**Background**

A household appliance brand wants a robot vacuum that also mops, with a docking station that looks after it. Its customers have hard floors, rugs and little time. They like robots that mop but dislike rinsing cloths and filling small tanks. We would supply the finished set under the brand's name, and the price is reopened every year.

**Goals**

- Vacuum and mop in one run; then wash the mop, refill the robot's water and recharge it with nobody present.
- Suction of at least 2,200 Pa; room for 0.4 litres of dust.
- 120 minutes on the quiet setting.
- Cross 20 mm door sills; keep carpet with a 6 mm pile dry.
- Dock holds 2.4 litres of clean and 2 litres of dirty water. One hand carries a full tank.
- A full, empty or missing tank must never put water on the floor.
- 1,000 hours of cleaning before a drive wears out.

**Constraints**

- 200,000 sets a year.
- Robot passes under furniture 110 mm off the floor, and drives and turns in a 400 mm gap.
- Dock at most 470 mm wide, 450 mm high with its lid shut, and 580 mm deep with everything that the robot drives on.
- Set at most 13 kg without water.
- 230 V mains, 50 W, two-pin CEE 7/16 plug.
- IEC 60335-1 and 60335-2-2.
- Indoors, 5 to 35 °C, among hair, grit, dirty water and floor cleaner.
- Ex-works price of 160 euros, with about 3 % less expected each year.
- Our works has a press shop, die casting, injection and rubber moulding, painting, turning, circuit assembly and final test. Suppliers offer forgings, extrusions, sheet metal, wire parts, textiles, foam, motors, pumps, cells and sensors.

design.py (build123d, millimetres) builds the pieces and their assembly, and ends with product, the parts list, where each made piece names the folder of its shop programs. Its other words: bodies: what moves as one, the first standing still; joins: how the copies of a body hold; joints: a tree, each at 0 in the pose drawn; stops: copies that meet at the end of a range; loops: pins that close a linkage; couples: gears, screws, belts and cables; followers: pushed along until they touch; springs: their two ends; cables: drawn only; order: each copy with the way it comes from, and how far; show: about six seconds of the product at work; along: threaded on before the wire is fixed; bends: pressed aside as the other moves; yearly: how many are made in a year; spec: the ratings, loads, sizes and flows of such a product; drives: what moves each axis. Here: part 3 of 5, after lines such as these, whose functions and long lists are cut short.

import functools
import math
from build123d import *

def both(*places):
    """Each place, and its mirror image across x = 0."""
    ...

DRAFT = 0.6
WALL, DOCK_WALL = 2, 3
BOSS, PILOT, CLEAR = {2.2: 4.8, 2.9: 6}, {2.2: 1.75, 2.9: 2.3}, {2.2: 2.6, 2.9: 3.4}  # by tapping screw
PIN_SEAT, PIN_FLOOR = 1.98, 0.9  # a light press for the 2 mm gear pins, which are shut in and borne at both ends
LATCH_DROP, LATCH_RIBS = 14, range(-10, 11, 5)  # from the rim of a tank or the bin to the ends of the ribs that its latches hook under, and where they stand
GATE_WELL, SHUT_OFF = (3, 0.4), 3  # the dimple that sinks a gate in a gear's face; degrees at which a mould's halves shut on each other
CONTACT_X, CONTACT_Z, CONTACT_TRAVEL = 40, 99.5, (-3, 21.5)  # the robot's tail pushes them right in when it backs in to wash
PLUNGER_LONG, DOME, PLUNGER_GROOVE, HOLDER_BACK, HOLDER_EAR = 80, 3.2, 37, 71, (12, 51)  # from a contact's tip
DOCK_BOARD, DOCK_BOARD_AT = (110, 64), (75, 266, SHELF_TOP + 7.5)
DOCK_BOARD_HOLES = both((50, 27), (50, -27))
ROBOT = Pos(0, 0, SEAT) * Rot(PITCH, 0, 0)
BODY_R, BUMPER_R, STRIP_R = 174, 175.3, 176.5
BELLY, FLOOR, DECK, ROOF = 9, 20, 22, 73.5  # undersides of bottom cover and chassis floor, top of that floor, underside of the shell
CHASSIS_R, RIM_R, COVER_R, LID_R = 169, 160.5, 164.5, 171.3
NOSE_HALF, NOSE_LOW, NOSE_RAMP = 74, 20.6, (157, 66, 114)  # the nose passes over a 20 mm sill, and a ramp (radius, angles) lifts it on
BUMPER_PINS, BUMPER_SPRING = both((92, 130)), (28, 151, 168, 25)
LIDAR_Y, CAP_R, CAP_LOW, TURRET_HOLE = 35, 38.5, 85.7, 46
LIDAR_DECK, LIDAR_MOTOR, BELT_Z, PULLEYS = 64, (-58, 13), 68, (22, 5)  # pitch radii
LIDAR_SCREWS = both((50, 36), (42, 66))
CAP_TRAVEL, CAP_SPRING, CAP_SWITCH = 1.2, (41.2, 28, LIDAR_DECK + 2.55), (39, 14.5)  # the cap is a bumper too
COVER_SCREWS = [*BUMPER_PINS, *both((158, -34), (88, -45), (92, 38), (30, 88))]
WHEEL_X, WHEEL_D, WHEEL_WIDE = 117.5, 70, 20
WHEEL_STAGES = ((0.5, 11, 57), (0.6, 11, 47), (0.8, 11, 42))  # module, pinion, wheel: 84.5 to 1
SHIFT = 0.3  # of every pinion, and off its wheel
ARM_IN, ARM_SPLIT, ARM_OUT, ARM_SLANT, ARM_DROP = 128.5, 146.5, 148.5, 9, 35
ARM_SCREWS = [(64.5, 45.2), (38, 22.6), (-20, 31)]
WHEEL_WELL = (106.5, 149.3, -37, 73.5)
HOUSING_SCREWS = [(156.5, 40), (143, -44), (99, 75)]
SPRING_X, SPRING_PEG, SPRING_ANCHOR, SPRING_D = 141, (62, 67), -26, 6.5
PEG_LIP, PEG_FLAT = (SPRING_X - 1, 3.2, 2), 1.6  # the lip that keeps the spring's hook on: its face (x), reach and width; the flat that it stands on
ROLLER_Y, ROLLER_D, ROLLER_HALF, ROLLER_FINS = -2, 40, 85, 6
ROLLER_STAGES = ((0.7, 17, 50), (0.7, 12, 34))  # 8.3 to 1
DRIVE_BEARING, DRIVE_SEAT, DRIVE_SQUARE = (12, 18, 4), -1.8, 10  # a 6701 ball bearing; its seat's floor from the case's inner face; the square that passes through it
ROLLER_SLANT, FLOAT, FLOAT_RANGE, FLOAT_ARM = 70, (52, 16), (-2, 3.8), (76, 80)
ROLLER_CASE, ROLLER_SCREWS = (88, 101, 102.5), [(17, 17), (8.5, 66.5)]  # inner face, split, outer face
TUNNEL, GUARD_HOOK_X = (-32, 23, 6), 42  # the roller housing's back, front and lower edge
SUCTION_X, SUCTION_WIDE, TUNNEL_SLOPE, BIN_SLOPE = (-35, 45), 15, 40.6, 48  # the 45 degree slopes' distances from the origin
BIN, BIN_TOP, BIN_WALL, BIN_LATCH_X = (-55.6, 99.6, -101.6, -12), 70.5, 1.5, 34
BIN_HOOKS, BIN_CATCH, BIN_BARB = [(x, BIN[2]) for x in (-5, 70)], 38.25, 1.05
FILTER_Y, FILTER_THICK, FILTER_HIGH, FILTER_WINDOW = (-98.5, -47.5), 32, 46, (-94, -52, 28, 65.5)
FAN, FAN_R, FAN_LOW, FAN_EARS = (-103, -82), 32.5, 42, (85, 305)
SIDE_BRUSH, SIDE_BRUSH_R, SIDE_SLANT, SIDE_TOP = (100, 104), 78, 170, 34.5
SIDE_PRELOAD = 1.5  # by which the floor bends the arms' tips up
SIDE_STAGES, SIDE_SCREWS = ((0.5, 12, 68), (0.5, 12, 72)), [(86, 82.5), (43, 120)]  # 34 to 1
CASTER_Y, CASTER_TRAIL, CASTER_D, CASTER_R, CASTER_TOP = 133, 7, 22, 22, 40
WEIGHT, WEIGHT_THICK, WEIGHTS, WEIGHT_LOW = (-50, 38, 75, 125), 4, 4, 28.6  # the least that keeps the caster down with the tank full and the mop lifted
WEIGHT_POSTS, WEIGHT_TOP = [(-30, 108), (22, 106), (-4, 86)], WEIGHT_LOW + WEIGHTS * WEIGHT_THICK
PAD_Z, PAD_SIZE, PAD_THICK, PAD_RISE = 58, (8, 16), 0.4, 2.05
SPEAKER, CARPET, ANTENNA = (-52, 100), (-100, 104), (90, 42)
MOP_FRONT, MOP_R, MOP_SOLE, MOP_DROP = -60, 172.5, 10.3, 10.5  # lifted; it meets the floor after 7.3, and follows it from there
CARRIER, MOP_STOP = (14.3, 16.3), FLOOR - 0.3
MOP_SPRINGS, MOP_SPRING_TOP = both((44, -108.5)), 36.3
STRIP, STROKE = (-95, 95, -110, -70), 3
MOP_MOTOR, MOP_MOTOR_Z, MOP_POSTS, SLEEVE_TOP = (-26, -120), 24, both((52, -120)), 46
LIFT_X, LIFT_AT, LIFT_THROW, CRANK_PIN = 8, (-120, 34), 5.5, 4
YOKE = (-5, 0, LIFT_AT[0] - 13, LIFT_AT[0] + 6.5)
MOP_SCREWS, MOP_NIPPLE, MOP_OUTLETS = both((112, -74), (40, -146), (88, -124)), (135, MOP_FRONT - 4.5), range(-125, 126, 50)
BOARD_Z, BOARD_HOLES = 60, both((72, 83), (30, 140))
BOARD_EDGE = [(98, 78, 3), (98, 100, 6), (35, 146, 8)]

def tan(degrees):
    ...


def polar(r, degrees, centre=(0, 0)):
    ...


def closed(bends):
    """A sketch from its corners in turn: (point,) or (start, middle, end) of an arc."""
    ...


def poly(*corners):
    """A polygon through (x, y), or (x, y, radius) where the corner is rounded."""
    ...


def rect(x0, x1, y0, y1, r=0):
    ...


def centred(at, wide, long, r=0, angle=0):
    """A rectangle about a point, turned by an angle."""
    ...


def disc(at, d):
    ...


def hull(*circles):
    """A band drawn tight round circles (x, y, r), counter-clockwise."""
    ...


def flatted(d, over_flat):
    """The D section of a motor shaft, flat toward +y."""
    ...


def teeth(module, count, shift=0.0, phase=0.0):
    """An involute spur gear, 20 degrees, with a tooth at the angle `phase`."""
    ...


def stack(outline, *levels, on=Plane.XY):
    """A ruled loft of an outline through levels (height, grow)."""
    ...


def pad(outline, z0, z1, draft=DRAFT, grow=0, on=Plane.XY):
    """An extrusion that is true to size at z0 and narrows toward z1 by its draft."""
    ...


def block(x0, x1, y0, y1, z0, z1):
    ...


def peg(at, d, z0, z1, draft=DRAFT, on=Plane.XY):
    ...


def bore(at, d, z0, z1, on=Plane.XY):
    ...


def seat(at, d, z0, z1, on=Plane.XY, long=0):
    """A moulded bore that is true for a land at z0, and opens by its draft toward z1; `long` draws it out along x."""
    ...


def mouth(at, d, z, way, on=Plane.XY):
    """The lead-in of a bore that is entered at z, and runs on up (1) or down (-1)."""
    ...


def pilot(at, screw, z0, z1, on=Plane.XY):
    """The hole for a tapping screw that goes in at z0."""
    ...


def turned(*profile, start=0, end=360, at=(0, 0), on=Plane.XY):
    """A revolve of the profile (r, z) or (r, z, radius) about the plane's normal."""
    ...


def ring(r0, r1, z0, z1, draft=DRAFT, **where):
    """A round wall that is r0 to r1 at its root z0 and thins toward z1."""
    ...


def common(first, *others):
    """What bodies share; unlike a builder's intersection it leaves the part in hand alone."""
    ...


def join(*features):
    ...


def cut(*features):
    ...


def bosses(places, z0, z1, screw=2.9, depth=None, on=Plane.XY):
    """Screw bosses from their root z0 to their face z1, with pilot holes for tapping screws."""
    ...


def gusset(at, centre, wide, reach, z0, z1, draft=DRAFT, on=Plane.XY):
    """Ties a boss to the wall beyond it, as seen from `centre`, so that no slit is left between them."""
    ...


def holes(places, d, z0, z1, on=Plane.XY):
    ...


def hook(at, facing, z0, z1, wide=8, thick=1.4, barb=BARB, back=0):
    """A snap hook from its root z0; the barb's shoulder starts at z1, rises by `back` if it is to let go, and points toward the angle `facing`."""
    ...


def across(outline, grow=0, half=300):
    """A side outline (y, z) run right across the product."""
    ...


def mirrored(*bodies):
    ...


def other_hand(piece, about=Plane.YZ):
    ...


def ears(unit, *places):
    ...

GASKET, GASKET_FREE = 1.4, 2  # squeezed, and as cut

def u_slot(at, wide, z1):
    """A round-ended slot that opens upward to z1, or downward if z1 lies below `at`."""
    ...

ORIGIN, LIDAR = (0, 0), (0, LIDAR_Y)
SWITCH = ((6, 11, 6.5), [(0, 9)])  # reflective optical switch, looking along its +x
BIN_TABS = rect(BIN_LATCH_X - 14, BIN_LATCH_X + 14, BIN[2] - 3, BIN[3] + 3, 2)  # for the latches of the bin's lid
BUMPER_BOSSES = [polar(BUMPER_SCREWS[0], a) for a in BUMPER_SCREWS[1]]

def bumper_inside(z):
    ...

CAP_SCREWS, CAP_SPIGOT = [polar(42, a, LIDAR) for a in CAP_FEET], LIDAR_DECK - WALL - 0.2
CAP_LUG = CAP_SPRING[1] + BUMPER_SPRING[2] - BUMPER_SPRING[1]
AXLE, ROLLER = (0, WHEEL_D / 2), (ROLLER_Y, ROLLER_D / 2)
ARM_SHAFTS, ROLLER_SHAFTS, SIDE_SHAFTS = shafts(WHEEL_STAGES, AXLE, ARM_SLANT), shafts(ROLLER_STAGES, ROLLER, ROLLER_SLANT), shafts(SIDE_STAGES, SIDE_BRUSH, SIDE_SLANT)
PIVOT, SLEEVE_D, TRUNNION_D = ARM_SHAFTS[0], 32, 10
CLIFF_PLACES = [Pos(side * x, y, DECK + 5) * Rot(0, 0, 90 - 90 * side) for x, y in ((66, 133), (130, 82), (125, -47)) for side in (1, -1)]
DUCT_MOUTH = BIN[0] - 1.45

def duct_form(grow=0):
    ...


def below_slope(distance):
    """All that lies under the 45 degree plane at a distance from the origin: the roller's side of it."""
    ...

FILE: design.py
def make_bottom_cover():
    top, (x0, x1, y0, _) = BELLY + WALL, WHEEL_WELL
    plan = lambda z1, grow=0, draft=0: common(pad(disc(ORIGIN, 2 * CHASSIS_R - 2), BELLY, z1, draft, grow), pad(rect(-180, 180, MOP_FRONT + 3, 180), BELLY, z1, draft, grow))
    with BuildPart() as cover:
        join(plan(top), common(plan(FLOOR, draft=DRAFT).cut(plan(FLOOR + 1, -WALL, -DRAFT)), block(-180, 180, -180, -19, top - 0.5, FLOOR)))
        join([peg(p, 9.5, top - 0.5, BELLY + 5) for p in COVER_SCREWS], ring(13, 14.6, BELLY + 0.5, BELLY - 1, at=SIDE_BRUSH))
        join(mirrored(pad(rect(FLOAT_ARM[1] + 0.3, FLOAT_ARM[1] + 2.3, FLOAT[0] - 6, FLOAT[0] + 6), top, FLOAT[1] - 0.1)))
        join(pad(rect(3 - FLOAT_ARM[0], FLOAT_ARM[0] - 3, TUNNEL[1] + 3.6, TUNNEL[1] + 5.4), top, FLOOR - 0.5))  # stiffens the free edge under the battery
        join(mirrored(pad(rect(*FLOAT_ARM, FLOAT[0] - 24, FLOAT[0] - 22), top, FLOAT[1] - 3 + 24 * tan(FLOAT_RANGE[0]))))  # the roller's lower stops
        cut(mirrored(bore(FLOAT, 5.3, FLOAT_ARM[1], FLOAT_ARM[1] + 3, Plane.YZ), pad(rect(x0, x1, y0 + 6, 57, 2), BELLY - 1, top + 1, 0)),
            pad(rect(-x0 - 1, x0 + 1, TUNNEL[0] - 4, TUNNEL[1] + 3.5), BELLY - 1, top + 1, 0), [peg(p, 6.4, BELLY, BELLY + 3) for p in COVER_SCREWS],
            [pad(centred(tuple(p.position), 16.6, 6.6, 1), BELLY, top, 0) for p in CLIFF_PLACES], [pad(centred((u, v - 1.5), 12, 10, 2), BELLY, top, 0) for u, v in BUMPER_BOSSES],
            [bore(p, d, BELLY, top) for p, d in (((0, CASTER_Y), 2 * CASTER_R + 2), (SIDE_BRUSH, 24), (CARPET, 16.6))])
        holes(COVER_SCREWS, CLEAR[2.9], BELLY, BELLY + 5)
        holes([polar(4.5 * k, 360 * n / count, SPEAKER) for k, count in enumerate((1, 6, 12)) for n in range(count)], 3.5, BELLY, top)  # the loudspeaker's grille
        join(ring(11, 12.4, top, FLOOR - 0.2, at=SPEAKER))  # leads the sound to it
        (r, start, end), rise = NOSE_RAMP, FLOOR - BELLY
        cut(turned((r - 0.4, BELLY - 1), (r + 20, BELLY - 1), (r + 20, FLOOR), (r - 0.4, FLOOR), start=start, end=end))
        join(turned((r - 0.8, BELLY), (r, BELLY), (r + rise, FLOOR), (r + rise - 2.6, FLOOR), (r - 0.8, top - 0.3), start=start, end=end))
    return cover.part


GEAR_GATE = (4.6, 0)


def gear(stage, which):
    """The pinion (0) of a stage, with a tooth toward +x, or its wheel (1), with a gap toward -x."""
    module, count = stage[0], stage[1 + which]
    return teeth(module, count, -SHIFT if which else SHIFT, 180 + 180 / count if which else 0)


def root_r(stage):
    return stage[0] * (stage[2] / 2 - 1.25 - SHIFT)


def motor_pinion(stage, motor, z0):
    """Pressed on against a flat anvil, until it is flush with the shaft's end."""
    shaft, z1, _ = motor[2]
    with BuildPart() as pinion:
        join(pad(gear(stage, 0), z0, z1, 0))
        cut(bore(ORIGIN, shaft - 0.06, z0, z1), mouth(ORIGIN, shaft - 0.26, z0, 1))
    return pinion.part


def cluster(driven, driving, face, back, end, gate=None):
    """A wheel from its flat face to its dished back, and the next stage's pinion on to `end`."""
    way = math.copysign(1, back - face)
    with BuildPart() as pair:
        join(pad(gear(driven, 1), face, back, 0))
        cut(ring(driving[0] * (driving[1] / 2 + 1.6), root_r(driven) - 1.6, back, face + way * 1.8, 2))
        join(pad(gear(driving, 0), back, end, 0))
        holes([ORIGIN], 2.12, face, end)
        if gate:
            cut(peg(gate, GATE_WELL[0], face, face + way * GATE_WELL[1], 20))
    return pair.part


def make_wheel_pinion():
    return motor_pinion(WHEEL_STAGES[0], WHEEL_MOTOR, 2.4)


def make_first_wheel_gear():
    return cluster(*WHEEL_STAGES[:2], 2.8, 6.3, 11.2)


def make_second_wheel_gear():
    return cluster(*WHEEL_STAGES[1:], 6.8, 10.8, 17.6)


AXLE_ENDS, JOURNAL = (WHEEL_X - 7 - ARM_IN, ARM_OUT - 0.5 - ARM_IN), (-7.3, 8.9)  # out from the arm's inner face
AXLE_D, JOURNAL_D, AXLE_BUSH = 4, 4.94, (5, 7, 5, 11, 1)
BUSH_FACES = (JOURNAL[0] + AXLE_BUSH[4] + 0.1, JOURNAL[1] - AXLE_BUSH[4] - 0.1)


def make_axle_gear():
    with BuildPart() as wheel:
        join(pad(gear(WHEEL_STAGES[2], 1), 17.7, 11.6, 0))
        cut(ring(4.5, root_r(WHEEL_STAGES[2]) - 2, 11.6, 15.5, 2))
        join(peg(ORIGIN, 9, 11.6, JOURNAL[1]))
        cut(bore(ORIGIN, AXLE_D - 0.08, 8, 18), mouth(ORIGIN, AXLE_D - 0.28, JOURNAL[1], 1))
        cut(peg(GEAR_GATE, GATE_WELL[0], 17.7, 17.7 - GATE_WELL[1], 20))
    return wheel.part


def axle_profile():
    (low, high), r = AXLE_ENDS, AXLE_D / 2
    return [(0, low), (r - 0.3, low), (r, low + 0.3), (r, JOURNAL[0]), (JOURNAL_D / 2, JOURNAL[0]), (JOURNAL_D / 2, JOURNAL[1]), (r, JOURNAL[1]), (r, high - 0.3), (r - 0.3, high), (0, high)]


def make_wheel_axle():
    """Its knurled ends pass freely through the bushes; hub and gear are pressed on up to the journal's shoulders."""
    with BuildPart() as axle:
        join(turned(*axle_profile()))
    return axle.part


def spokes():
    """They stand through the rim, and key the tyre that is moulded over it."""
    return [pad(centred(polar(17.5, a), 27.6, 1.8, angle=a), 0.5 - WHEEL_WIDE / 2, 1) for a in range(0, 360, 60)]


@functools.cache
def make_wheel_hub():
    half, rim = WHEEL_WIDE / 2, WHEEL_D / 2 - 5
    with BuildPart() as hub:
        join(turned((0, -half), (rim + 1.5, -half), (rim + 1.5, 0.8 - half), (rim, 0.8 - half),
             (rim - 0.2, half - 0.3), (rim - 1.9, half - 0.3), (rim - 2.3, 2 - half), (4.8, 2 - half),
                    (4.6, 3.7), (0, 3.7)))
        join(spokes())
        cut(peg(ORIGIN, AXLE_D + 0.06, 3.7, 2.6 - half, 0.52), mouth(ORIGIN, AXLE_D - 0.14, 3.7, -1))  # narrows to 3.86, and the axle's knurl bites all along it
    return hub.part


def make_tyre():
    half, r, lugs = WHEEL_WIDE / 2, WHEEL_D / 2, 22
    with BuildPart() as tyre:
        join(turned((r - 5, 0.8 - half), (r - 3.5, 0.8 - half), (r - 3.5, -half), (r, -half), (r, half - 0.3), (r - 5.2, half - 0.3)))
        cut(spokes())
        cut([pad(centred(polar(r, 360 * (k + 0.25 + 0.5 * row) / lugs), 4, 3.6, angle=360 * (k + 0.25 + 0.5 * row) / lugs), way * (half + 0.1), way * 0.4, 1)
            for row, way in enumerate((1, -1)) for k in range(lugs)])
    return tyre.part


ARM_OUTLINE = hull((*AXLE, 19.5), (*ARM_SCREWS[2], 4.4), (*AXLE, 19.5), (ARM_SCREWS[1][0], ARM_SCREWS[1][1] + 0.4, 4.8), (*PIVOT, 17.2))


def motor_holes(centre, slant, apart):
    return [polar(apart, slant + a, centre) for a in (90, -90)]


@functools.cache
def make_right_arm_case():
    on, floor = Plane.YZ, ARM_IN + WALL
    with BuildPart() as case:
        join(pad(ARM_OUTLINE, ARM_SPLIT, ARM_IN, on=on))
        cut(pad(ARM_OUTLINE, ARM_SPLIT, floor, grow=-1.7, on=on))
        join(turned((14.1, ARM_IN), (SLEEVE_D / 2 + 0.9, ARM_IN), (SLEEVE_D / 2 + 0.65, WHEEL_WELL[0] + 0.2), (SLEEVE_D / 2, WHEEL_WELL[0] + 0.2),
                    (SLEEVE_D / 2 - 0.03, WHEEL_WELL[0] - 2.2), (14.4, WHEEL_WELL[0] - 2.2), at=PIVOT, on=on))  # the motor's sleeve is the inner pivot
        join(peg(AXLE, 11.4, floor, ARM_IN + BUSH_FACES[1], on=on), peg(AXLE, 11.4, ARM_IN, ARM_IN + BUSH_FACES[0], on=on), peg(ARM_SHAFTS[1], 6, ARM_IN + 2.6, ARM_IN + 1, -DRAFT, on),
             peg(ARM_SHAFTS[1], 4.6, ARM_IN, ARM_IN - 1.2, on=on), peg(ARM_SHAFTS[2], 4.8, floor, ARM_IN + 6.6, on=on))
        join([common(gusset(p, q, 11, 6, floor - 0.5, ARM_SPLIT - 0.2, on=on), pad(ARM_OUTLINE, ARM_SPLIT, ARM_IN, grow=-0.5, on=on))
             for p, q in zip(ARM_SCREWS[1:], ARM_SHAFTS[1::2])])
        bosses(ARM_SCREWS, floor - 0.5, ARM_SPLIT, 2.2, 15, on)
        for face, way in zip(BUSH_FACES, (1, -1)):
            cut(bore(AXLE, AXLE_BUSH[1] - 0.06, ARM_IN + face, ARM_IN + face + way * 4.2, on), mouth(AXLE, AXLE_BUSH[1] - 0.06, ARM_IN + face, way, on),
                peg(AXLE, 6.4, ARM_IN + face + way * 4.2, ARM_IN + 1, on=on))
        cut([bore(p, PIN_SEAT, ARM_IN + PIN_FLOOR, 140, on) for p in ARM_SHAFTS[1:3]],
            bore(PIVOT, 10.1, ARM_IN, floor, on), [bore(p, 2.8, ARM_IN, floor, on) for p in motor_holes(PIVOT, ARM_SLANT, 8)])
    return case.part


def lip_notch():
    """Runs through the horn and along the spring's peg up to its lip."""
    y, z = SPRING_PEG
    return pad(rect(y + PEG_FLAT, y + 6, z - 1.5, z + 1.5), PEG_LIP[0], ARM_OUT + 1, -DRAFT, on=Plane.YZ)


@functools.cache
def make_right_arm_cover():
    on, (y, z), (face, reach, wide), peg_end = Plane.YZ, SPRING_PEG, PEG_LIP, SPRING_X - 3.5
    with BuildPart() as cover:
        join(pad(ARM_OUTLINE, ARM_SPLIT, ARM_OUT, on=on), pad(hull((*PIVOT, 9), (y, z, 3.6)), ARM_SPLIT, ARM_OUT, on=on))
        join(peg(PIVOT, 14, ARM_OUT, WHEEL_WELL[1] - 0.2, on=on), peg(PIVOT, TRUNNION_D, ARM_OUT, WHEEL_WELL[1] + 2.4, on=on), peg(SPRING_PEG, 4, ARM_SPLIT, peg_end, on=on),
             peg(ARM_SHAFTS[1], 4.8, ARM_SPLIT, ARM_IN + 11.4, on=on))
        join(pad(rect(y, y + reach, z - wide / 2, z + wide / 2), face, peg_end, on=on))
        cut(lip_notch())
        join(common(pad(ARM_OUTLINE, ARM_SPLIT, ARM_SPLIT - 1.2, grow=-1.8, on=on).cut(pad(ARM_OUTLINE, ARM_SPLIT, ARM_SPLIT - 2, 0, -3, on)),
             block(140, 150, 22, 56, 45, 70)))  # locating lip
        cut(peg(PIVOT, TRUNNION_D - 4, WHEEL_WELL[1] + 2.4, ARM_OUT, on=on), bore(AXLE, AXLE_D + 0.2, 140, 150, on), [bore(p, 2.05, 135, ARM_OUT - PIN_FLOOR, on) for p in ARM_SHAFTS[1:3]])
        cut([bore(p, CLEAR[2.2], 140, 150, on) for p in ARM_SCREWS], [bore(p, 4.6, ARM_OUT - 1.2, 150, on) for p in ARM_SCREWS])
    return cover.part


def make_left_arm_case():
    return other_hand(make_right_arm_case())

def make_left_arm_cover():
    return other_hand(make_right_arm_cover())


HOUSING_ROOF, DROP_SWITCH = 63, (SPRING_X - 8.5, 50)  # each sees its spring's bright coils until the wheel has dropped two thirds of its way
DROP_SWITCHES = [Pos(side * DROP_SWITCH[0], DROP_SWITCH[1], HOUSING_ROOF + 3.2) * Rot(0, 0, 90 - 90 * side) for side in (1, -1)]


def housing_form(grow=0, z0=PIVOT[1]):
    x0, _, y0, _ = WHEEL_WELL
    hump = common(pad(rect(x0, ARM_IN, y0, 37, 1.5), z0, ROOF - 2.4 + grow, grow=grow + 0.1),
                  across(poly((y0 - 5, 0), (y0 - 5, 48), (-17, ROOF - 2.4), (17, ROOF - 2.4), (42, 56), (42, 0)), grow))
    return pad(rect(*WHEEL_WELL, 1.5), z0, HOUSING_ROOF - WALL + grow, grow=grow + 0.2).fuse(*hump.solids())


def horn_slot():
    """Runs from the front wall back to where the horn stands with the wheel fully dropped."""
    return pad(rect(SPRING_X - 4.5, WHEEL_WELL[1] + 0.1, 43.6, WHEEL_WELL[3] - 2), HOUSING_ROOF - 3, HOUSING_ROOF + 1, 0)


def wheel_housing(switch):
    x0, x1, y0, y1 = WHEEL_WELL
    with BuildPart() as housing:
        join(housing_form(1.8), [pad(hull((x, y, 4), (min(max(x, x0), x1), min(max(y, y0), y1 - 0.1), 4.1)), PIVOT[1], PIVOT[1] + WALL) for x, y in HOUSING_SCREWS])
        cut(housing_form(0, PIVOT[1] - 0.01))
        join(pad(rect(ARM_IN + 2, x1 - 2, -0.8, 0.8), HOUSING_ROOF - 1, AXLE[1] + 19.7), peg((SPRING_X, SPRING_ANCHOR), 4, HOUSING_ROOF - 1, ROOF - 0.7),
             pad(centred((SPRING_X, SPRING_ANCHOR - 3.5), 1.8, 7), HOUSING_ROOF - 1, SPRING_PEG[1] - 1))  # stop of the arm, spring post and its rib
        bosses([(abs(x), y) for x, y in ears(SWITCH, switch)], HOUSING_ROOF - 1, switch.position.Z, 2.2, 6)
        cut(horn_slot(), bore(PIVOT, SLEEVE_D + 0.4, x0 - 4, x0 + 1, Plane.YZ), bore(PIVOT, TRUNNION_D + 0.3, x1 - 1, x1 + 4, Plane.YZ))
        holes(HOUSING_SCREWS, CLEAR[2.9], PIVOT[1], PIVOT[1] + WALL)
    return housing.part


def make_right_housing():
    return wheel_housing(DROP_SWITCHES[0])


def make_left_housing():
    return other_hand(wheel_housing(DROP_SWITCHES[1]))


def on_slope(distance):
    """The plane of a 45 degree slope, with its origin on the suction's middle line."""
    middle = Vector(sum(SUCTION_X) / 2, -22, 35.4)
    normal = Vector(0, -1, 1).normalized()
    return Plane(middle + normal * (distance - middle.dot(normal)), x_dir=(1, 0, 0), z_dir=normal)


def suction_opening(distance):
    """The window in a slope; its sides stand upright, so that the mould's halves meet in it."""
    y, half = on_slope(distance).origin.Y, SUCTION_WIDE / 2 / math.sqrt(2)
    return common(pad(rect(*SUCTION_X, y - half, y + half, 3), 10, 70, 0), below_slope(distance + 3.2)).cut(below_slope(distance - 3.2))


def tunnel_form(grow=0):
    back, front, low = TUNNEL
    rise, z = TUNNEL_SLOPE * math.sqrt(2), FLOAT[1]
    side = poly((back + 0.12, low - 5), (back, z), (back + 0.1, back + 0.1 + rise), (43.2 - rise, 43.2), (7.2, 43.2), (front - 0.15, 29.3), (front, z), (front - 0.12, low - 5))
    half = ROLLER_CASE[0] + grow
    return common(across(side, grow), pad(poly((-half + 0.15, 0), (-half, z), (-half + 0.35, 50), (half - 0.35, 50), (half, z), (half - 0.15, 0)), -50, 50, 0, on=Plane.XZ))


def make_roller_housing():
    back, front, low = TUNNEL
    inside = poly((back + 1.8, 0), (back + 2.1, 24.6), (-13.1, 41.4), (6.4, 41.4), (front - 2.15, 28.5), (front - 1.8, 0))
    with BuildPart() as housing:
        join(common(tunnel_form(), block(-99, 99, -50, 50, low, 50)))
        join(mirrored(pad(poly((front - 1, FLOAT[1] - 3), (FLOAT[0] + 3, FLOAT[1] - 3, 2.9), (FLOAT[0] + 3, FLOAT[1] + 3, 2.9), (front - 1, FLOAT[1] + 2.25)), *FLOAT_ARM, 0,
                          on=Plane.YZ), bore(FLOAT, 5, FLOAT_ARM[1], FLOAT_ARM[1] + 4, Plane.YZ)))
        join([block(x - 5, x + 5, y - 0.7, y + 0.7, FLOAT[1] - 1, FLOAT[1] + 0.8) for x, y in both((GUARD_HOOK_X, back), (GUARD_HOOK_X, front))])  # ledges for the guard
        cut(common(across(inside), pad(rect(-ROLLER_HALF - 1.2, ROLLER_HALF + 1.2, -50, 50), low, 44)), suction_opening(TUNNEL_SLOPE))
        cut(pad(u_slot(ROLLER, 10.2, 0), -90, -84, 0, on=Plane.YZ), pad(u_slot(ROLLER, 22.2, 0), 84, 90, 0, on=Plane.YZ))
    return housing.part


GUARD_HOOKS = [((x, y + way * 0.85), -90 * way) for y, way in ((TUNNEL[0], -1), (TUNNEL[1], 1)) for x in (GUARD_HOOK_X, -GUARD_HOOK_X)]
GUARD_CATCH, GUARD_BARB = FLOAT[1] + 0.7, 0.7


def make_roller_guard():
    back, front, low = TUNNEL
    with BuildPart() as guard:
        join(pad(rect(-93, ROLLER_CASE[0] - 0.2, back - 2.4, front + 2.4, 2), low, low - 2.2, 20),
             [hook(p, a, low - 0.5, GUARD_CATCH, barb=GUARD_BARB, back=GUARD_BARB) for p, a in GUARD_HOOKS],
             pad(rect(-92.8, -91, ROLLER_Y - 6, ROLLER_Y + 6), low, ROLLER[1] + 3))
        cut(pad(rect(-ROLLER_HALF - 0.6, ROLLER_HALF + 0.6, ROLLER_Y - 17, ROLLER_Y + 16, 2), 0, low + 1, 0))
        cut([pad(centred(polar(0.69, a, p), 1.62, 8.6, angle=a), 0, low, 0) for p, a in GUARD_HOOKS])  # windows under the barbs
    return guard.part


SCRAPER_SECTION = [(-31, 0), (-31, -1.2), (-24, -1.2), (-17, -3.7), (-16.8, -3.1), (-23.5, 0)]  # (y, z) under the guard


def make_scraper():
    """A rubber lip behind the roller: it shuts the suction in, and leads dirt up off the floor."""
    with BuildPart() as lip:
        join(across(poly(*SCRAPER_SECTION), half=ROLLER_HALF))
    return lip.part


BELLOWS_LONG = BIN_SLOPE - TUNNEL_SLOPE + 1.4  # it just meets the bin with the roller hanging, and is squeezed by 1.4 on the floor and 4 right up


def make_bellows():
    opening, long = centred(ORIGIN, SUCTION_X[1] - SUCTION_X[0] + 2, SUCTION_WIDE + 3, 5), BELLOWS_LONG
    with BuildPart() as bellows:
        join(stack(opening, (0, 2.2), (1, 2.2), (long / 2, 4), (long - 1, 2.2), (long, 2.2)))
        cut(stack(opening, (0, 0.6), (1, 1.4), (long / 2, 3.2), (long - 1, 1.4), (long, 0.6)))
    return bellows.part


ROLLER_OUTLINE = hull((*ROLLER, 15.3), (*ROLLER_SCREWS[0], 4.4), (*ROLLER_SHAFTS[1], 21), (*ROLLER_SHAFTS[0], 14.5), (*ROLLER_SHAFTS[1], 21))


def make_roller_case():
    on, (inner, split, _) = Plane.YZ, ROLLER_CASE
    with BuildPart() as case:
        join(pad(ROLLER_OUTLINE, split, inner, on=on), peg(ROLLER, 22, inner, inner - 2.8, on=on))
        cut(pad(ROLLER_OUTLINE, split, inner + WALL, grow=-1.7, on=on))
        join([common(gusset(p, q, 9, 6, inner + 1.5, split - 0.2, on=on), pad(ROLLER_OUTLINE, split, inner, grow=-0.5, on=on))
             for p, q in zip(ROLLER_SCREWS, (ROLLER_SHAFTS[1], ROLLER_SHAFTS[0]))])
        bosses(ROLLER_SCREWS, inner + 1.5, split, 2.2, 11, on)
        cut(seat(ROLLER, DRIVE_BEARING[1] - 0.08, inner + DRIVE_SEAT, 95, on), mouth(ROLLER, DRIVE_BEARING[1] - 0.08, inner + WALL, -1, on), bore(ROLLER, 15, 80, 95, on), bore(ROLLER_SHAFTS[1], PIN_SEAT, 80, 95, on), bore(ROLLER_SHAFTS[0], 10.1, 80, inner + WALL, on),
            [bore(p, 2.8, 80, inner + WALL, on) for p in motor_holes(ROLLER_SHAFTS[0], ROLLER_SLANT, 8)])
    return case.part


def make_roller_cover():
    on, (_, split, outer) = Plane.YZ, ROLLER_CASE
    with BuildPart() as cover:
        join(pad(ROLLER_OUTLINE, split, outer, on=on), peg(ROLLER_SHAFTS[1], 5, outer, outer + PIN_FLOOR, on=on))
        join(common(pad(ROLLER_OUTLINE, split, split - 1, grow=-1.8, on=on).cut(pad(ROLLER_OUTLINE, split, split - 2, 0, -2.7, on)),
                    block(90, 110, -30, 8, 0, 28).fuse(block(90, 110, 14, 40, 46, 62))))  # locating lips
        cut(bore(ROLLER_SHAFTS[1], 2.05, 95, outer, on), [bore(p, CLEAR[2.2], 95, 110, on) for p in ROLLER_SCREWS])
    return cover.part


def make_roller_pinion():
    return motor_pinion(ROLLER_STAGES[0], ROLLER_MOTOR, 7.6)


def make_roller_gear():
    return cluster(*ROLLER_STAGES, 12.7, 8.2, 2.2, GEAR_GATE)


def make_roller_drive():
    """Its square has a short land and then tapers, so that the roller can be swung off it."""
    journal, shoulder = DRIVE_BEARING[0] + 0.05, DRIVE_SEAT + DRIVE_BEARING[2]
    with BuildPart() as drive:
        join(pad(gear(ROLLER_STAGES[1], 1), 7.7, shoulder + 0.3, 0), peg(ORIGIN, 13.6, shoulder + 0.3, shoulder),
             stack(disc(ORIGIN, journal), (shoulder, 0), (DRIVE_SEAT, 0), (-2.85, -0.15)), stack(centred(ORIGIN, DRIVE_SQUARE, DRIVE_SQUARE, 3), (-2.85, 0), (-6, -0.04), (-9.5, -1)))
        cut(peg(ORIGIN, 6.6, 7.7, -7.5), ring(6, root_r(ROLLER_STAGES[1]) - 1.6, 7.7, 4.3, 2))
    return drive.part


def core_form():
    return stack(disc(ORIGIN, 20), (-ROLLER_HALF, 0), (0, ROLLER_HALF * tan(DRAFT)), (ROLLER_HALF, 0))


def make_roller_core():
    with BuildPart() as core:
        join(core_form())
        cut(seat(ORIGIN, 16.1, 5.4 - ROLLER_HALF, -ROLLER_HALF), peg(ORIGIN, 15, 5.4 - ROLLER_HALF, ROLLER_HALF - 12),
            pad(centred(ORIGIN, DRIVE_SQUARE + 0.4, DRIVE_SQUARE + 0.4, 3), ROLLER_HALF, ROLLER_HALF - 10))
    return core.part


def make_roller_sleeve():
    """Rubber fins that wind toward the middle from both ends."""
    r, half = ROLLER_D / 2, ROLLER_HALF - 0.5
    corners = [polar(radius, 360 * k / ROLLER_FINS + a) for k in range(ROLLER_FINS) for radius, a in ((12.6, -6), (r, -2), (r, 2), (12.6, 6))]
    bends = []
    for k in range(ROLLER_FINS):
        a, b, c, d = (Vector(*p) for p in corners[4 * k:4 * k + 4])
        bends += [(b,), (c,), (d, Vector(*polar(12.6, 360 * (k + 0.5) / ROLLER_FINS)), Vector(*corners[(4 * k + 4) % len(corners)]))]
    with BuildPart() as sleeve:
        join([Solid.extrude_linear_with_rotation(closed(bends), (0, 0, 0), (0, 0, way * half), -way * 30) for way in (1, -1)])
        cut(core_form())
    return sleeve.part


def make_roller_cap():
    x, on = -ROLLER_CASE[0], Plane.YZ
    key = poly((ROLLER_Y - 5, TUNNEL[2]), (ROLLER_Y + 5, TUNNEL[2]), (ROLLER_Y + 5, ROLLER[1] + 5, 4.95), (ROLLER_Y - 5, ROLLER[1] + 5, 4.95))
    with BuildPart() as cap:
        join(pad(rect(ROLLER_Y - 8, ROLLER_Y + 8, TUNNEL[2], ROLLER[1] + 8, 2), x - 0.1, x - 2.8, on=on), pad(key, x - 0.1, x + 2, on=on),
             peg(ROLLER, 7.4, x + 2, 0.4 - ROLLER_HALF, on=on), bore(ROLLER, 5.08, 0.4 - ROLLER_HALF, 5.4 - ROLLER_HALF, on))
        cut(pad(key, x - 2.8, x, grow=-2, on=on))
    return cap.part


def bin_form(grow=0, top=BIN_TOP):
    return pad(rect(*BIN, 4), top, DECK - grow, grow=grow).cut(below_slope(BIN_SLOPE - grow))


def bin_recess(x):
    """Takes a hook of the chassis; its floor slopes as the barb does, so that a pull frees the bin."""
    y, z = BIN[2], BIN_CATCH - 0.05
    return pad(poly((y - 30, z), (y, z), (y + BIN_BARB + 0.2, z + BIN_BARB + 0.2), (y + BIN_BARB + 0.2, z + 4), (y - 30, z + 4)), x - 7.5, x + 7.5, 0, on=Plane.YZ)


def bin_window():
    return pad(rect(*FILTER_WINDOW, 2), BIN[0] - 30, BIN[0] + 2.6, 0, on=Plane.YZ)


def make_dustbin():
    (y0, y1), x = FILTER_Y, BIN[0] + BIN_WALL + 0.7 + FILTER_THICK
    rib = lambda *sides, top=BIN_TOP - 4: common(pad(rect(*sides), DECK + 1, top), bin_form(-0.5))
    with BuildPart() as bin_:
        join(bin_form(), pad(BIN_TABS, BIN_TOP, BIN_TOP - 2.5), [pad(rect(BIN_LATCH_X + u - 0.8, BIN_LATCH_X + u + 0.8, BIN[2] - 3, BIN[3] + 3), BIN_TOP, BIN_TOP - LATCH_DROP) for u in LATCH_RIBS])
        cut(bin_form(-BIN_WALL), suction_opening(BIN_SLOPE), bin_window())
        join(rib(x, x + 2.2, BIN[2], y0 + 3), rib(x, x + 2.2, y1 - 3, y1 + 2.4), rib(BIN[0], x + 1, y1 + 0.2, y1 + 2.4))  # the filter's slot
        join([rib(u - 9, u + 9, v, v + 3.3, top=BIN_CATCH + 6) for u, v in BIN_HOOKS])
        cut([bin_recess(u) for u, _ in BIN_HOOKS], pad(poly((BIN[0], DECK), (BIN[0] + 1.6, DECK), (BIN[0], DECK + 3)), 0, 110, 0, on=Plane.XZ))  # and a lead-in over the duct's seal
    return bin_.part


def make_bin_gasket():
    with BuildPart() as gasket:
        join(pad(rect(*BIN, 4), 0, GASKET_FREE, 0))
        cut(pad(rect(*BIN, 4), 0, GASKET_FREE, 0, -3))
    return gasket.part


def make_bin_lid():
    plan, grip = rect(*BIN, 4), (25, -57)
    dish = centred(grip, 40, 26, 8)
    with BuildPart() as lid:
        join(pad(plan, 0, 2.2), pad(BIN_TABS, 0, 2.2), pad(dish, 0.5, -10, 3, 1.8))
        join(pad(plan, 0.5, -5, grow=-3.1).cut(pad(plan, 0.5, -6, -DRAFT, -4.6), block(-99, BIN[0] + FILTER_THICK + 3.5, -199, FILTER_Y[1] + 1, -9, 9)))
        cut(pad(dish, 2.2, -8.2, 3), [pad(centred((BIN_LATCH_X, y), 26, 3.2), 2.3, 1.4, 3) for y in (BIN[2] + 3, BIN[3] - 3)])  # finger dish, grooves for the latches
        join(pad(centred(grip, 41, 1.8), -9, 2.2))  # finger grip
    return lid.part


def duct_mouth(grow=0):
    """Open downward; the chassis has its sill."""
    y0, y1, _, top = FILTER_WINDOW
    return pad(poly((y0 - 0.3, DECK - 1), (y0 + 0.15, top), (y1 - 0.15, top), (y1 + 0.3, DECK - 1)), DUCT_MOUTH - 3, DUCT_MOUTH + 1, 0, grow, Plane.YZ)


def make_fan_duct():
    with BuildPart() as duct:
        join(duct_form())
        cut(duct_form(-1.8), bore(FAN, 30, 30, 50), duct_mouth())
    return duct.part


def make_duct_seal():
    """Foam, 3 thick, which the bin squeezes to 2."""
    with BuildPart() as seal:
        join(pad(rect(*FILTER_WINDOW, 1), 0, 3, 0, 5))
        cut(pad(rect(*FILTER_WINDOW, 1), 0, 3, 0))
    return seal.part


def make_fan_seat():
    """Foam, 3 thick, which the blower squeezes to 2."""
    with BuildPart() as seat:
        join(ring(15, 21, 0, 3, 0))
    return seat.part


SIDE_OUTLINE = hull((*SIDE_BRUSH, 21), (*SIDE_SHAFTS[1], 20.2), (*SIDE_SHAFTS[0], 14.2), (*SIDE_SHAFTS[1], 20.2))


def make_side_case():
    rim = SIDE_TOP - WALL
    with BuildPart() as case:
        join(pad(SIDE_OUTLINE, rim, DECK), peg(SIDE_BRUSH, 13, DECK, BELLY + 3.5))
        cut(pad(SIDE_OUTLINE, rim, DECK + WALL, grow=-1.7))
        join(peg(SIDE_BRUSH, 12, DECK + 1, DECK + 2.4))
        cut(peg(SIDE_BRUSH, 9.2, DECK + 2.4, 0), bore(SIDE_SHAFTS[1], PIN_SEAT, 0, 30))
    return case.part


def make_side_cover():
    rim = SIDE_TOP - WALL
    with BuildPart() as cover:
        join(pad(SIDE_OUTLINE, rim, SIDE_TOP), [pad(hull((*p, 4), (*q, 6)), rim, SIDE_TOP) for p, q in zip(SIDE_SCREWS, SIDE_SHAFTS[1::-1])], peg(SIDE_SHAFTS[1], 6, rim, rim - 0.7),
             peg(SIDE_SHAFTS[1], 5, SIDE_TOP, SIDE_TOP + PIN_FLOOR))
        join(pad(SIDE_OUTLINE, rim, rim - 0.7, 0, -1.8).cut(pad(SIDE_OUTLINE, rim, rim - 1, 0, -3)))  # locating lip
        cut(bore(SIDE_BRUSH, 4.2, 20, 40), bore(SIDE_SHAFTS[1], 2.05, 20, SIDE_TOP), bore(SIDE_SHAFTS[0], 6.1, 20, 40),
            [bore(p, 2.2, 20, 40) for p in motor_holes(SIDE_SHAFTS[0], SIDE_SLANT, 8.5)])
        holes(SIDE_SCREWS, CLEAR[2.9], 20, 40)
    return cover.part


def make_side_pinion():
    return motor_pinion(SIDE_STAGES[0], SIDE_MOTOR, 2.4)


def make_side_gear():
    return cluster(*SIDE_STAGES, 2.9, 5.9, 10.3)


SIDE_HUB = (SIDE_TOP - BELLY - 2.5, SIDE_TOP - 7.9)  # where the square begins and ends, down from the motor's face


def make_side_drive():
    with BuildPart() as drive:
        join(pad(gear(SIDE_STAGES[1], 1), 9.9, 6.4, 0))
        cut(ring(4.5, root_r(SIDE_STAGES[1]) - 1.6, 6.4, 8.1, 2))
        join(peg(ORIGIN, 6, 6.4, 2.2), peg(ORIGIN, 4, 2.2, 0), peg(ORIGIN, 9, 9.9, SIDE_HUB[0], 0.5), pad(centred(ORIGIN, 5.6, 5.6, 0.8), *SIDE_HUB))
        cut(pilot(ORIGIN, 2.2, SIDE_HUB[1], SIDE_HUB[1] - 14.5), peg(ORIGIN, 2, 0, 10.6))
    return drive.part


def make_side_brush():
    """Five rubber arms that droop from the hub and reach past the robot's side; drawn free, and z = 0 is the floor."""
    seat, top = SIDE_TOP - SIDE_HUB[1], SIDE_TOP - SIDE_HUB[0]
    arm = common(pad(poly((7, 4.6), (18, 4.6), (SIDE_BRUSH_R, -SIDE_PRELOAD), (SIDE_BRUSH_R, 1.2 - SIDE_PRELOAD), (18, 6.9), (7, 6.9)), -5, 5, 0, on=Plane.XZ),
                 pad(poly((6, -3.2), (SIDE_BRUSH_R + 1, -1.2), (SIDE_BRUSH_R + 1, 1.2), (6, 3.2)), -5, 12, 0))
    with BuildPart() as brush:
        join(turned((2.4, seat - 3.8), (5, seat - 3.8), (10.5, seat - 3.1), (10.5, seat + 0.4), (6, top), (1.3, top), (1.3, seat - 1.8), (2.4, seat - 1.8)),
             [Rot(0, 0, 10.5 + a) * arm for a in range(0, 360, 72)])
        cut(pad(centred(ORIGIN, 5.6, 5.6, 0.8), top, seat, 0))
    return brush.part


def make_caster_fork():
    r, low, axle = CASTER_R, BELLY - 1.2, (-CASTER_TRAIL, CASTER_D / 2)
    with BuildPart() as fork:
        join(turned((0, 25.2), (r - 0.2, 25.2, 2), (r, BELLY), (r - 1.2, low), (r - 1.8, low), (r - 2, 23.2), (0, 23.2)),
             peg(ORIGIN, 10, 25, 26), peg(ORIGIN, 7.1, 26, CASTER_TOP + 0.3, 0.5))
        join(common(Compound(mirrored(pad(rect(9.2, 11.6, -30, 30), 23.7, low + 0.2))), peg(ORIGIN, 2 * r - 2.4, low, 24)))
        cut(bore(axle, 2.96, -30, 30, Plane.YZ), pilot(ORIGIN, 2.9, CASTER_TOP + 0.3, 26))
    return fork.part


def make_caster_roller():
    r = CASTER_D / 2
    with BuildPart() as roller:
        join(turned((1.56, 0), (1.66, -9), (3.4, -9), (3.5, -1), (r - 2.6, -1), (r - 2.4, -8.5), (r - 0.9, -8.5), (r + 0.04, 0, 14), (r - 0.9, 8.5), (r - 2.4, 8.5), (r - 2.6, 1),
                    (3.5, 1), (3.4, 9), (1.66, 9)))
    return roller.part


SLOTTED = ((8, 4, 7), [(0, -6.5)])  # slotted optical switch; its beam runs along x
CAP_SWITCH_AT = Pos(*CAP_SWITCH, LIDAR_DECK)


def make_lidar_base():
    low, (x, y, z), ear = LIDAR_DECK - WALL, CAP_SPRING, ears(SLOTTED, CAP_SWITCH_AT)
    slot = lambda p, r: hull((*p, r), (p[0], p[1] - CAP_TRAVEL, r))
    with BuildPart() as base:
        join(pad(hull((*LIDAR, 45.5), (*LIDAR_MOTOR, 15)), low, LIDAR_DECK), [pad(hull((*p, 4.2), (*LIDAR, 20)), low, LIDAR_DECK) for p in LIDAR_SCREWS])
        join(turned((10.5, low), (14, low), (14, LIDAR_DECK + 1), (12.44, LIDAR_DECK + 1), (12.44, LIDAR_DECK + 7.8), (10.6, LIDAR_DECK + 7.8), at=LIDAR))
        join(ring(36.4, 38.2, LIDAR_DECK, ROOF + 1.3, at=LIDAR, start=LIDAR_SLANT + 30, end=LIDAR_SLANT + 330))  # shroud, open for the belt
        join([pad(slot(p, 4.8), low, LIDAR_DECK) for p in CAP_SCREWS], pad(rect(25, x + 5, ear[0][1] - 3.5, CAP_LUG, 3), low, LIDAR_DECK))
        join(pad(rect(x - 4.5, x + 4.2, y - 1.8, y), LIDAR_DECK, z + 3), pad(rect(x + 2.7, x + 4.2, y - 1, CAP_LUG - 4), LIDAR_DECK, z + 1.5))  # the pocket of the cap's spring
        join(peg(ear[0], BOSS[2.2], low, LIDAR_DECK - 6.5))
        cut(pilot(ear[0], 2.2, LIDAR_DECK, LIDAR_DECK - 5.6), [pad(slot(p, 2.2), low, LIDAR_DECK, 0) for p in CAP_SCREWS])
        cut(bore(LIDAR, 8, 50, 70), bore(LIDAR_MOTOR, 6.1, 50, 70), [bore(p, 2.2, 50, 70) for p in motor_holes(LIDAR_MOTOR, LIDAR_SLANT, 8.5)])
        holes(LIDAR_SCREWS, CLEAR[2.9], 50, 70)
    return base.part


LIDAR_SLANT = math.degrees(math.atan2(LIDAR_MOTOR[1] - LIDAR_Y, LIDAR_MOTOR[0]))
HEAD_R, HEAD_DECK, BELT_D = 33, 75, 1.5
RANGER, RANGER_AT = ((44, 22, 10), both((7, -15))), Pos(0, 6, HEAD_DECK + 2.5)


def groove(pitch_r):
    """A vee that the round belt lies in, as corners of a profile from below."""
    r = pitch_r - BELT_D / 2
    return [(r + 1.8, BELT_Z - 2.6), (r + 1.8, BELT_Z - 1.9), (r, BELT_Z - 0.36), (r, BELT_Z + 0.36), (r + 1.8, BELT_Z + 1.9), (r + 1.8, BELT_Z + 2.6)]


def make_lidar_rotor():
    seat = LIDAR_DECK + 8
    with BuildPart() as rotor:
        join(turned((18.56, BELT_Z - 2.6), *groove(PULLEYS[0]), (21, BELT_Z + 2.8), (21, HEAD_DECK - 2), (HEAD_R, HEAD_DECK - 2), (HEAD_R, HEAD_DECK), (HEAD_R - 1.68, HEAD_DECK),
                    (HEAD_R - 1.68, HEAD_DECK + 2), (HEAD_R - 2, HEAD_DECK + 2.5), (HEAD_R - 3, HEAD_DECK + 2.5), (HEAD_R - 3.05, HEAD_DECK),
                    (3, HEAD_DECK), (3, HEAD_DECK - 2), (17, HEAD_DECK - 2), (17, seat), (18.56, seat)))
        bosses(ears(RANGER, RANGER_AT), HEAD_DECK - 0.5, RANGER_AT.position.Z, 2.2, 5)
        join([pad(centred(p, 1.5, 12), HEAD_DECK - 0.5, RANGER_AT.position.Z) for p in both((16, 8))])
    return rotor.part


def hood_windows():
    return [pad(u_slot((x, 82), 9, HEAD_DECK - 1), -15, -40, 0, on=Plane.XZ) for x in (15, -15)]


def make_lidar_hood():
    with BuildPart() as hood:
        join(turned((HEAD_R - 1.6, HEAD_DECK), (HEAD_R, HEAD_DECK), (HEAD_R - 0.2, 91.5, 2.5), (0, 91.5), (0, 89.9), (HEAD_R - 1.8, 89.9, 1)))
        cut(hood_windows())
    return hood.part


def make_lidar_pulley():
    with BuildPart() as pulley:
        join(turned((0.97, BELT_Z - 2.3), (1.27, BELT_Z - 2.6), *groove(PULLEYS[1]), (0.97, BELT_Z + 2.6)))
    return pulley.part


def make_mop_carrier():
    low, high = CARRIER
    with BuildPart() as carrier:
        join(common(pad(disc(ORIGIN, 2 * RIM_R + 4), low, high), pad(rect(-145, 145, -152, MOP_FRONT - 7.1, 6), low, high)), peg(MOP_MOTOR, 26.6, low, MOP_MOTOR_Z))
        join([peg(p, 8.4, high, MOP_STOP) for p in MOP_POSTS], [peg(p, 4, high, high + 4) for p in MOP_SPRINGS], pad(rect(*YOKE, 0.2), high, MOP_STOP - 0.4, grow=2))
        bosses(MOP_SCREWS, high, MOP_STOP - 0.2, 2.2, 5.2)
        cut(peg(MOP_MOTOR, 23, low, MOP_MOTOR_Z - WALL), bore(MOP_MOTOR, 6.1, low, 30), [bore(p, 2.2, low, 30) for p in motor_holes(MOP_MOTOR, 90, 8.5)])
        cut([seat(p, 3.96, low, MOP_STOP) for p in MOP_POSTS], pad(rect(*YOKE), low, 30, -DRAFT, 0.1), [pad(centred(p, 56, 24, 6), low, high, 0) for p in ((-66, -90), (0, -90), (66, -90))])
    return carrier.part


ECCENTRIC_BEARING, ECCENTRIC_SEAT = (8, 12, 3.5), 5  # bore, outside and width; down from the motor's face


def make_mop_strip():
    x0, x1, y0, y1 = STRIP
    low, high, (x, y) = MOP_SOLE + WALL + 0.1, CARRIER[0] - 0.2, MOP_MOTOR
    slot = hull(*[(x, y + way * (STROKE / 2 + 0.4), ECCENTRIC_BEARING[1] / 2 + 0.05) for way in (1, -1)])
    with BuildPart() as strip:
        join(pad(rect(*STRIP, 3), low, MOP_SOLE), pad(rect(x0, x1, y0 - 3, y1 + 3, 3), low, high), pad(rect(x - 9, x + 9, y - 11, y0, 3), low, high),
             pad(slot, high, MOP_MOTOR_Z - 4.2, grow=1.6))
        cut(pad(rect(*STRIP, 3), high, MOP_SOLE + 1.7, grow=-1.8), pad(slot, high, 30, -DRAFT))
    return strip.part


def make_eccentric():
    """Carries a ball bearing, which rolls in the strip's slot; it goes on until the shaft meets the floor of its bore."""
    (d, _, wide), end = ECCENTRIC_BEARING, ECCENTRIC_SEAT + ECCENTRIC_BEARING[2] + 0.5
    with BuildPart() as eccentric:
        join(turned((0, 3.8), (4.6, 3.8), (4.6, ECCENTRIC_SEAT), (d / 2 + 0.03, ECCENTRIC_SEAT), (d / 2 + 0.03, ECCENTRIC_SEAT + wide), (d / 2 - 0.3, end), (0, end), at=(0, STROKE / 2)),
             bore(ORIGIN, 5, 2.4, 3.8))
        cut(bore(ORIGIN, 1.94, 2.4, MOP_DRIVE[2][1]), mouth(ORIGIN, 1.94, 2.4, 1))
    return eccentric.part


def make_mop_post():
    head, top = CARRIER[0], SLEEVE_TOP + MOP_DROP
    with BuildPart() as post:
        join(turned((0, head - 1.8), (3.4, head - 1.8, 0.3), (3.4, head, 0.2), (2, head), (2, top),
             (1.6, top), (1.6, top + 0.65), (2, top + 0.65), (2, top + 2.5, 0.3), (0, top + 2.5)))
    return post.part


def make_lift_yoke():
    """Hangs on the crank's pin when the mop is up, and is free of it when the mop lies on the floor."""
    (x0, x1, y0, y1), foot, bar = YOKE, CARRIER[0], LIFT_AT[1] + LIFT_THROW + CRANK_PIN / 2
    side = poly((y0, foot - 1.9), (y1, foot - 1.9), (y1, MOP_STOP - 0.5), (y0 + 4.5, MOP_STOP - 0.5, 1.5), (y0 + 4.5, bar, 1), (y1, bar), (y1, bar + 3, 1), (y0, bar + 5, 2))
    middle = (x0 + x1) / 2
    with BuildPart() as yoke:
        join(stack(side, (x0, -0.03), (middle, 0), (x1, -0.03), on=Plane.YZ), block(x0 - 2.5, x1 + 2.5, y0 + 0.1, y1 - 0.1, foot - 1.8, foot))
        cut(pad(poly((y0 + 1.3, foot + 1), (y1 - 1.3, foot + 1), (y1 - 1.3, MOP_STOP - 1.8), (y0 + 3.2, MOP_STOP - 1.8), (y0 + 3.2, bar + 3), (y0 + 1.3, bar + 3)), x1, x0 + 1.8, 2, on=Plane.YZ))
    return yoke.part


def make_lift_crank():
    """Drawn at the top of its turn, where it holds the mop up without power."""
    pin, end = (0, -LIFT_THROW), LIFT_SHAFT[1]
    with BuildPart() as crank:
        join(pad(hull((0, 0, 3.6), (*pin, 2.6)), end + 0.7, 1.5), peg(pin, CRANK_PIN, end + 0.7, LIFT_X - YOKE[0] + 0.5))
        cut(pad(flatted(3, 2.5), 1, end, 0, -0.035), mouth(ORIGIN, 2.93, 1.5, 1))
    return crank.part


def make_lift_clamp():
    with BuildPart() as clamp:
        join(pad(centred(ORIGIN, 8, 23.4, 2), 0, WALL))
        holes([(0, 9), (0, -9)], CLEAR[2.2], 0, WALL)
    return clamp.part


def bent_strip(line, thick, radius, wide):
    """Sheet bent along a middle line (y, z), with one inside radius."""
    points, sides = [Vector(*p) for p in line], ([], [])
    for k, point in enumerate(points):
        a = (point - points[k - 1] if k else points[1] - point).normalized()
        b = (points[k + 1] - point).normalized() if k + 1 < len(points) else a
        for side, corners in zip((1, -1), sides):
            at = point + Vector(-a.Y - b.Y, a.X + b.X) * (side * thick / 2 / (1 + a.dot(b)))
            corners.append((at.X, at.Y, (radius + thick * (a.cross(b).Z * side < 0)) * (0 < k < len(points) - 1)))
    return across(poly(*sides[0], *sides[1][::-1]), half=wide / 2)


PAD_LINE = [(way * y, z) for way, order in ((-1, 1), (1, -1))
            for y, z in ((PAD_SIZE[1] / 2 + 3.5, PAD_THICK / 2), ((PAD_SIZE[1] - PAD_THICK) / 2, PAD_THICK / 2), ((PAD_SIZE[1] - PAD_THICK) / 2, PAD_THICK / 2 - PAD_RISE))[::order]]
PAD_ANGLES = [90 - side * math.degrees(math.asin(CONTACT_X / BUMPER_R)) for side in (1, -1)]
PAD_PLACES = [Plane((*polar(bumper_inside(PAD_Z) - 0.05, a), PAD_Z), x_dir=(*polar(1, a + 90), 0), z_dir=(*polar(-1, a), tan(DRAFT))).location for a in PAD_ANGLES]
PAD_FACE = Plane(ROBOT * PAD_PLACES[0] * Pos(0, 0, -PAD_RISE))
CONTACT_TIP = ((PAD_FACE.origin - Vector(CONTACT_X, 0, CONTACT_Z)).dot(PAD_FACE.z_dir) - DOME) / PAD_FACE.z_dir.Y - DOME  # where the dome touches the pad
CONTACT_SCREWS = both((CONTACT_X + HOLDER_EAR[0], CONTACT_TIP + HOLDER_EAR[1]))


def make_charging_pad():
    """Set into the bumper from inside."""
    with BuildPart() as plate:
        join(bent_strip(PAD_LINE, PAD_THICK, PAD_THICK, PAD_SIZE[0]))
    return plate.part


def make_dock_contact():
    """A plunger in the bay's wall, high above the wash water."""
    groove, end = PLUNGER_GROOVE, PLUNGER_LONG
    with BuildPart() as plunger:
        join(turned((0, 0), (DOME, 0, DOME), (DOME, DOME), (2, DOME), (2, groove), (1.6, groove), (1.6, groove + 0.65), (2, groove + 0.65), (2, end, 0.3), (0, end)))
    return plunger.part


def make_contact_holder():
    """Guides a plunger along y; the clip stops it on its way out, and the dome on its way in."""
    nose, stop = DOME + CONTACT_TRAVEL[1], PLUNGER_GROOVE + CONTACT_TRAVEL[0]
    with BuildPart() as holder:
        join(stack(rect(-6.2, 6.2, stop - 2.5, HOLDER_BACK + 3, 1), (-4.2, -0.05), (0, 0), (4.2, -0.05)), bore(ORIGIN, 7.8, -nose, -stop, Plane.XZ),
             pad(hull((*HOLDER_EAR, 4), (4, HOLDER_EAR[1], 6)), -WALL / 2, WALL / 2, 0))
        cut(stack(rect(-4.2, 4.2, stop, HOLDER_BACK), (-4.3, 0.05), (0, 0), (4.3, 0.05)), bore(ORIGIN, 4.25, -nose, -PLUNGER_LONG, Plane.XZ))
        holes([HOLDER_EAR], CLEAR[2.9], -WALL, WALL)
    return holder.part


def make_counterweight():
    with BuildPart() as plate:
        join(pad(rect(*WEIGHT, 4), 0, WEIGHT_THICK, 0))
        holes(WEIGHT_POSTS, 8.4, 0, WEIGHT_THICK)
    return plate.part


MAIN_BOARD = poly(*BOARD_EDGE, *[(-c[0], *c[1:]) for c in BOARD_EDGE[::-1]])
BOARD_THICK = 1.6


def make_main_board():
    with BuildPart() as board:
        join(pad(MAIN_BOARD, 0, BOARD_THICK, 0))
        holes(BOARD_HOLES, 3.2, 0, BOARD_THICK)
    return board.part


def make_dock_board():
    with BuildPart() as board:
        join(pad(centred(ORIGIN, *DOCK_BOARD, 3), 0, BOARD_THICK, 0))
        holes(DOCK_BOARD_HOLES, 3.2, 0, BOARD_THICK)
    return board.part



HOOKED = 2.3  # from a post's axis to the first coil
WHEEL_SPRING = dict(wire=1, outer=SPRING_D, active_coils=50, free_length=61, fitted_length=SPRING_PEG[0] - SPRING_ANCHOR - 2 * HOOKED, ends="hooks")
RETURN_SPRING = dict(wire=0.4, outer=5, active_coils=8, free_length=22, fitted_length=BUMPER_SPRING[2] - BUMPER_SPRING[1], ends="closed")
CONTACT_SPRING = dict(wire=0.35, outer=5.35, active_coils=20, free_length=50, fitted_length=HOLDER_BACK - PLUNGER_GROOVE - 0.65, ends="closed")  # 0.9 N on the pad
MOP_SPRING = dict(wire=0.4, outer=5.6, active_coils=15, free_length=40, fitted_length=MOP_SPRING_TOP - CARRIER[1], ends="closed")  # two, and its weight, press the mop down with 5 N


def revolved(*profile):
    with BuildPart() as part:
        join(turned(*profile))
    return part.part


def tube(inner, outer, long):
    return revolved((inner / 2, 0), (outer / 2, 0), (outer / 2, long), (inner / 2, long))


def flanged_bush(inner, outer, long, flange, thick):
    """z = 0 is the flange's underside."""
    end = thick - long
    return revolved((inner / 2, end), (outer / 2 - 0.3, end), (outer / 2, end + 0.5), (outer / 2, 0), (flange / 2, 0), (flange / 2, thick), (inner / 2 + 0.3, thick), (inner / 2, thick - 0.3))


def coil(spring):
    return tube(spring["outer"] - 2 * spring["wire"], spring["outer"], spring["fitted_length"])


def make_wheel_spring():
    return coil(WHEEL_SPRING)


def make_bumper_spring():
    return coil(RETURN_SPRING)


def make_contact_spring():
    return coil(CONTACT_SPRING)


def make_mop_spring():
    return coil(MOP_SPRING)


def pan_screw(d, long, head, high, point):
    """A cross-recessed pan head screw; `point` is the length and end diameter of its tip."""
    with BuildPart() as screw:
        join(turned((0, -long), (point[1] / 2, -long), (d / 2, point[0] - long), (d / 2, 0), (head / 2, 0), (head / 2, high * 0.55), (head * 0.32, high), (0, high)))
        cut([pad(centred(ORIGIN, d * 0.9, d * 0.2, angle=a), high, high * 0.4, 0) for a in (0, 90)])
    return screw.part


def dowel(d, long):
    return revolved((0, 0), (d * 0.4, 0), (d / 2, d / 10), (d / 2, long - d / 10), (d * 0.4, long), (0, long))


def make_e_clip():
    with BuildPart() as clip:
        join(bore(ORIGIN, 7, 0, 0.6))
        cut(bore(ORIGIN, 3.2, 0, 0.6), pad(poly((0, -1.35), (4, -1.6), (4, 1.6), (0, 1.35)), 0, 0.6, 0))
    return clip.part


# can (diameter, length), boss (diameter, height), shaft (diameter, length, over its flat), screws (diameter, pitch, radius), encoder's length
WHEEL_MOTOR, ROLLER_MOTOR = (((27.7, long), (10, 2), (2.3, shaft, 0), (2.5, 0.45, 8), encoder) for long, shaft, encoder in ((46, 6.6, 7), (37.8, 12.4, 0)))

LIDAR_DRIVE, SIDE_MOTOR, MOP_DRIVE = (((24.4, long), (6, 1.2), (2, shaft, 0), (2, 0.4, 8.5), 0) for long, shaft in ((12.3, 8.6), (19, 6.2), (31, 8)))
WASH_MOTOR, TRAVEL_MOTOR = (((25, 50), (7, 2.5), (4, 12, 3.5), (3, 0.5, 8.5), encoder) for encoder in (0, 10))
LIFT_SHAFT, TAPPED = (3, 7, 2.5), 4.2


def motor_can(motor):
    (d, long), (boss, high), shaft, (screw, _, apart), encoder = motor
    with BuildPart() as can:
        join(turned((0, -long), (d / 2, -long, 0.8), (d / 2, 0, 0.8), (boss / 2, 0), (boss / 2, high), (0, high)))
        if encoder:
            join(bore(ORIGIN, d - 8, -long, -long - encoder), block(-5, 5, 4, d / 2 - 1, -long - encoder, -long))
        else:
            join([block(-1.2, 1.2, y - 0.2, y + 0.2, -long - 2, -long) for y in (apart, -apart)])
        cut(bore(ORIGIN, shaft[0] + 0.04, -3, high), [bore((0, y), screw, -TAPPED, 0) for y in (apart, -apart)])
    return can.part


def motor_shaft(d, long, over_flat, flat_from=3):
    with BuildPart() as shaft:
        join(turned((0, -2.9), (d / 2, -2.9), (d / 2, long - 0.3), (d / 2 - 0.3, long), (0, long)))
        if over_flat:
            cut(block(-d, d, over_flat - d / 2, d, flat_from, long))
    return shaft.part


def make_lift_motor():
    """An N20 gear motor with an encoder."""
    with BuildPart() as motor:
        join(block(-6, 6, -5, 5, -9, 0), common(bore(ORIGIN, 12, -9, -24), block(-6, 6, -5, 5, -24, -9)), bore(ORIGIN, 4, 0, 0.8), bore(ORIGIN, 8, -24, -32),
             block(-6, 6, -5, 5, -27, -25.5))
        cut(bore(ORIGIN, 3.04, -3, 1))
    return motor.part


EAR = {2.2: 1.5, 2.9: 2}


def housed(unit, screw, *body):
    """A bought unit: its body, and the ears that it is screwed down by."""
    with BuildPart() as part:
        join(body, [pad(hull((*p, BOSS[screw] / 2 + 0.4), (p[0] * 0.3, p[1] * 0.3, BOSS[screw] / 2 + 0.5)), 0, EAR[screw], 0) for p in unit[1]])
        holes(unit[1], CLEAR[screw], 0, EAR[screw])
    return part.part


def case_of(unit, low=0):
    wide, long, high = unit[0]
    return pad(centred(ORIGIN, wide, long, 1), low, low + high, 0)


def pump(unit):
    wide, long, high = unit[0]
    head = long / 2 - wide * 0.75
    return housed(unit, 2.9, pad(rect(-wide / 2, wide / 2, head, long / 2, 3), 0, high, 0), bore((0, wide / 2 - 0.5), wide - 2, -head - 1, long / 2, Plane.XZ),
                  block(-wide / 4, wide / 4, -long / 2, head, 0, 3),
                  [bore((x, long / 2 - wide * 0.4), wide / 6.25, high, high + 5) for x in (wide / 4, -wide / 4)])


def with_nipples(unit, *ys):
    high = unit[0][2]
    return housed(unit, 2.9, case_of(unit), [bore((0, y), 4.5, high, high + 5) for y in ys])
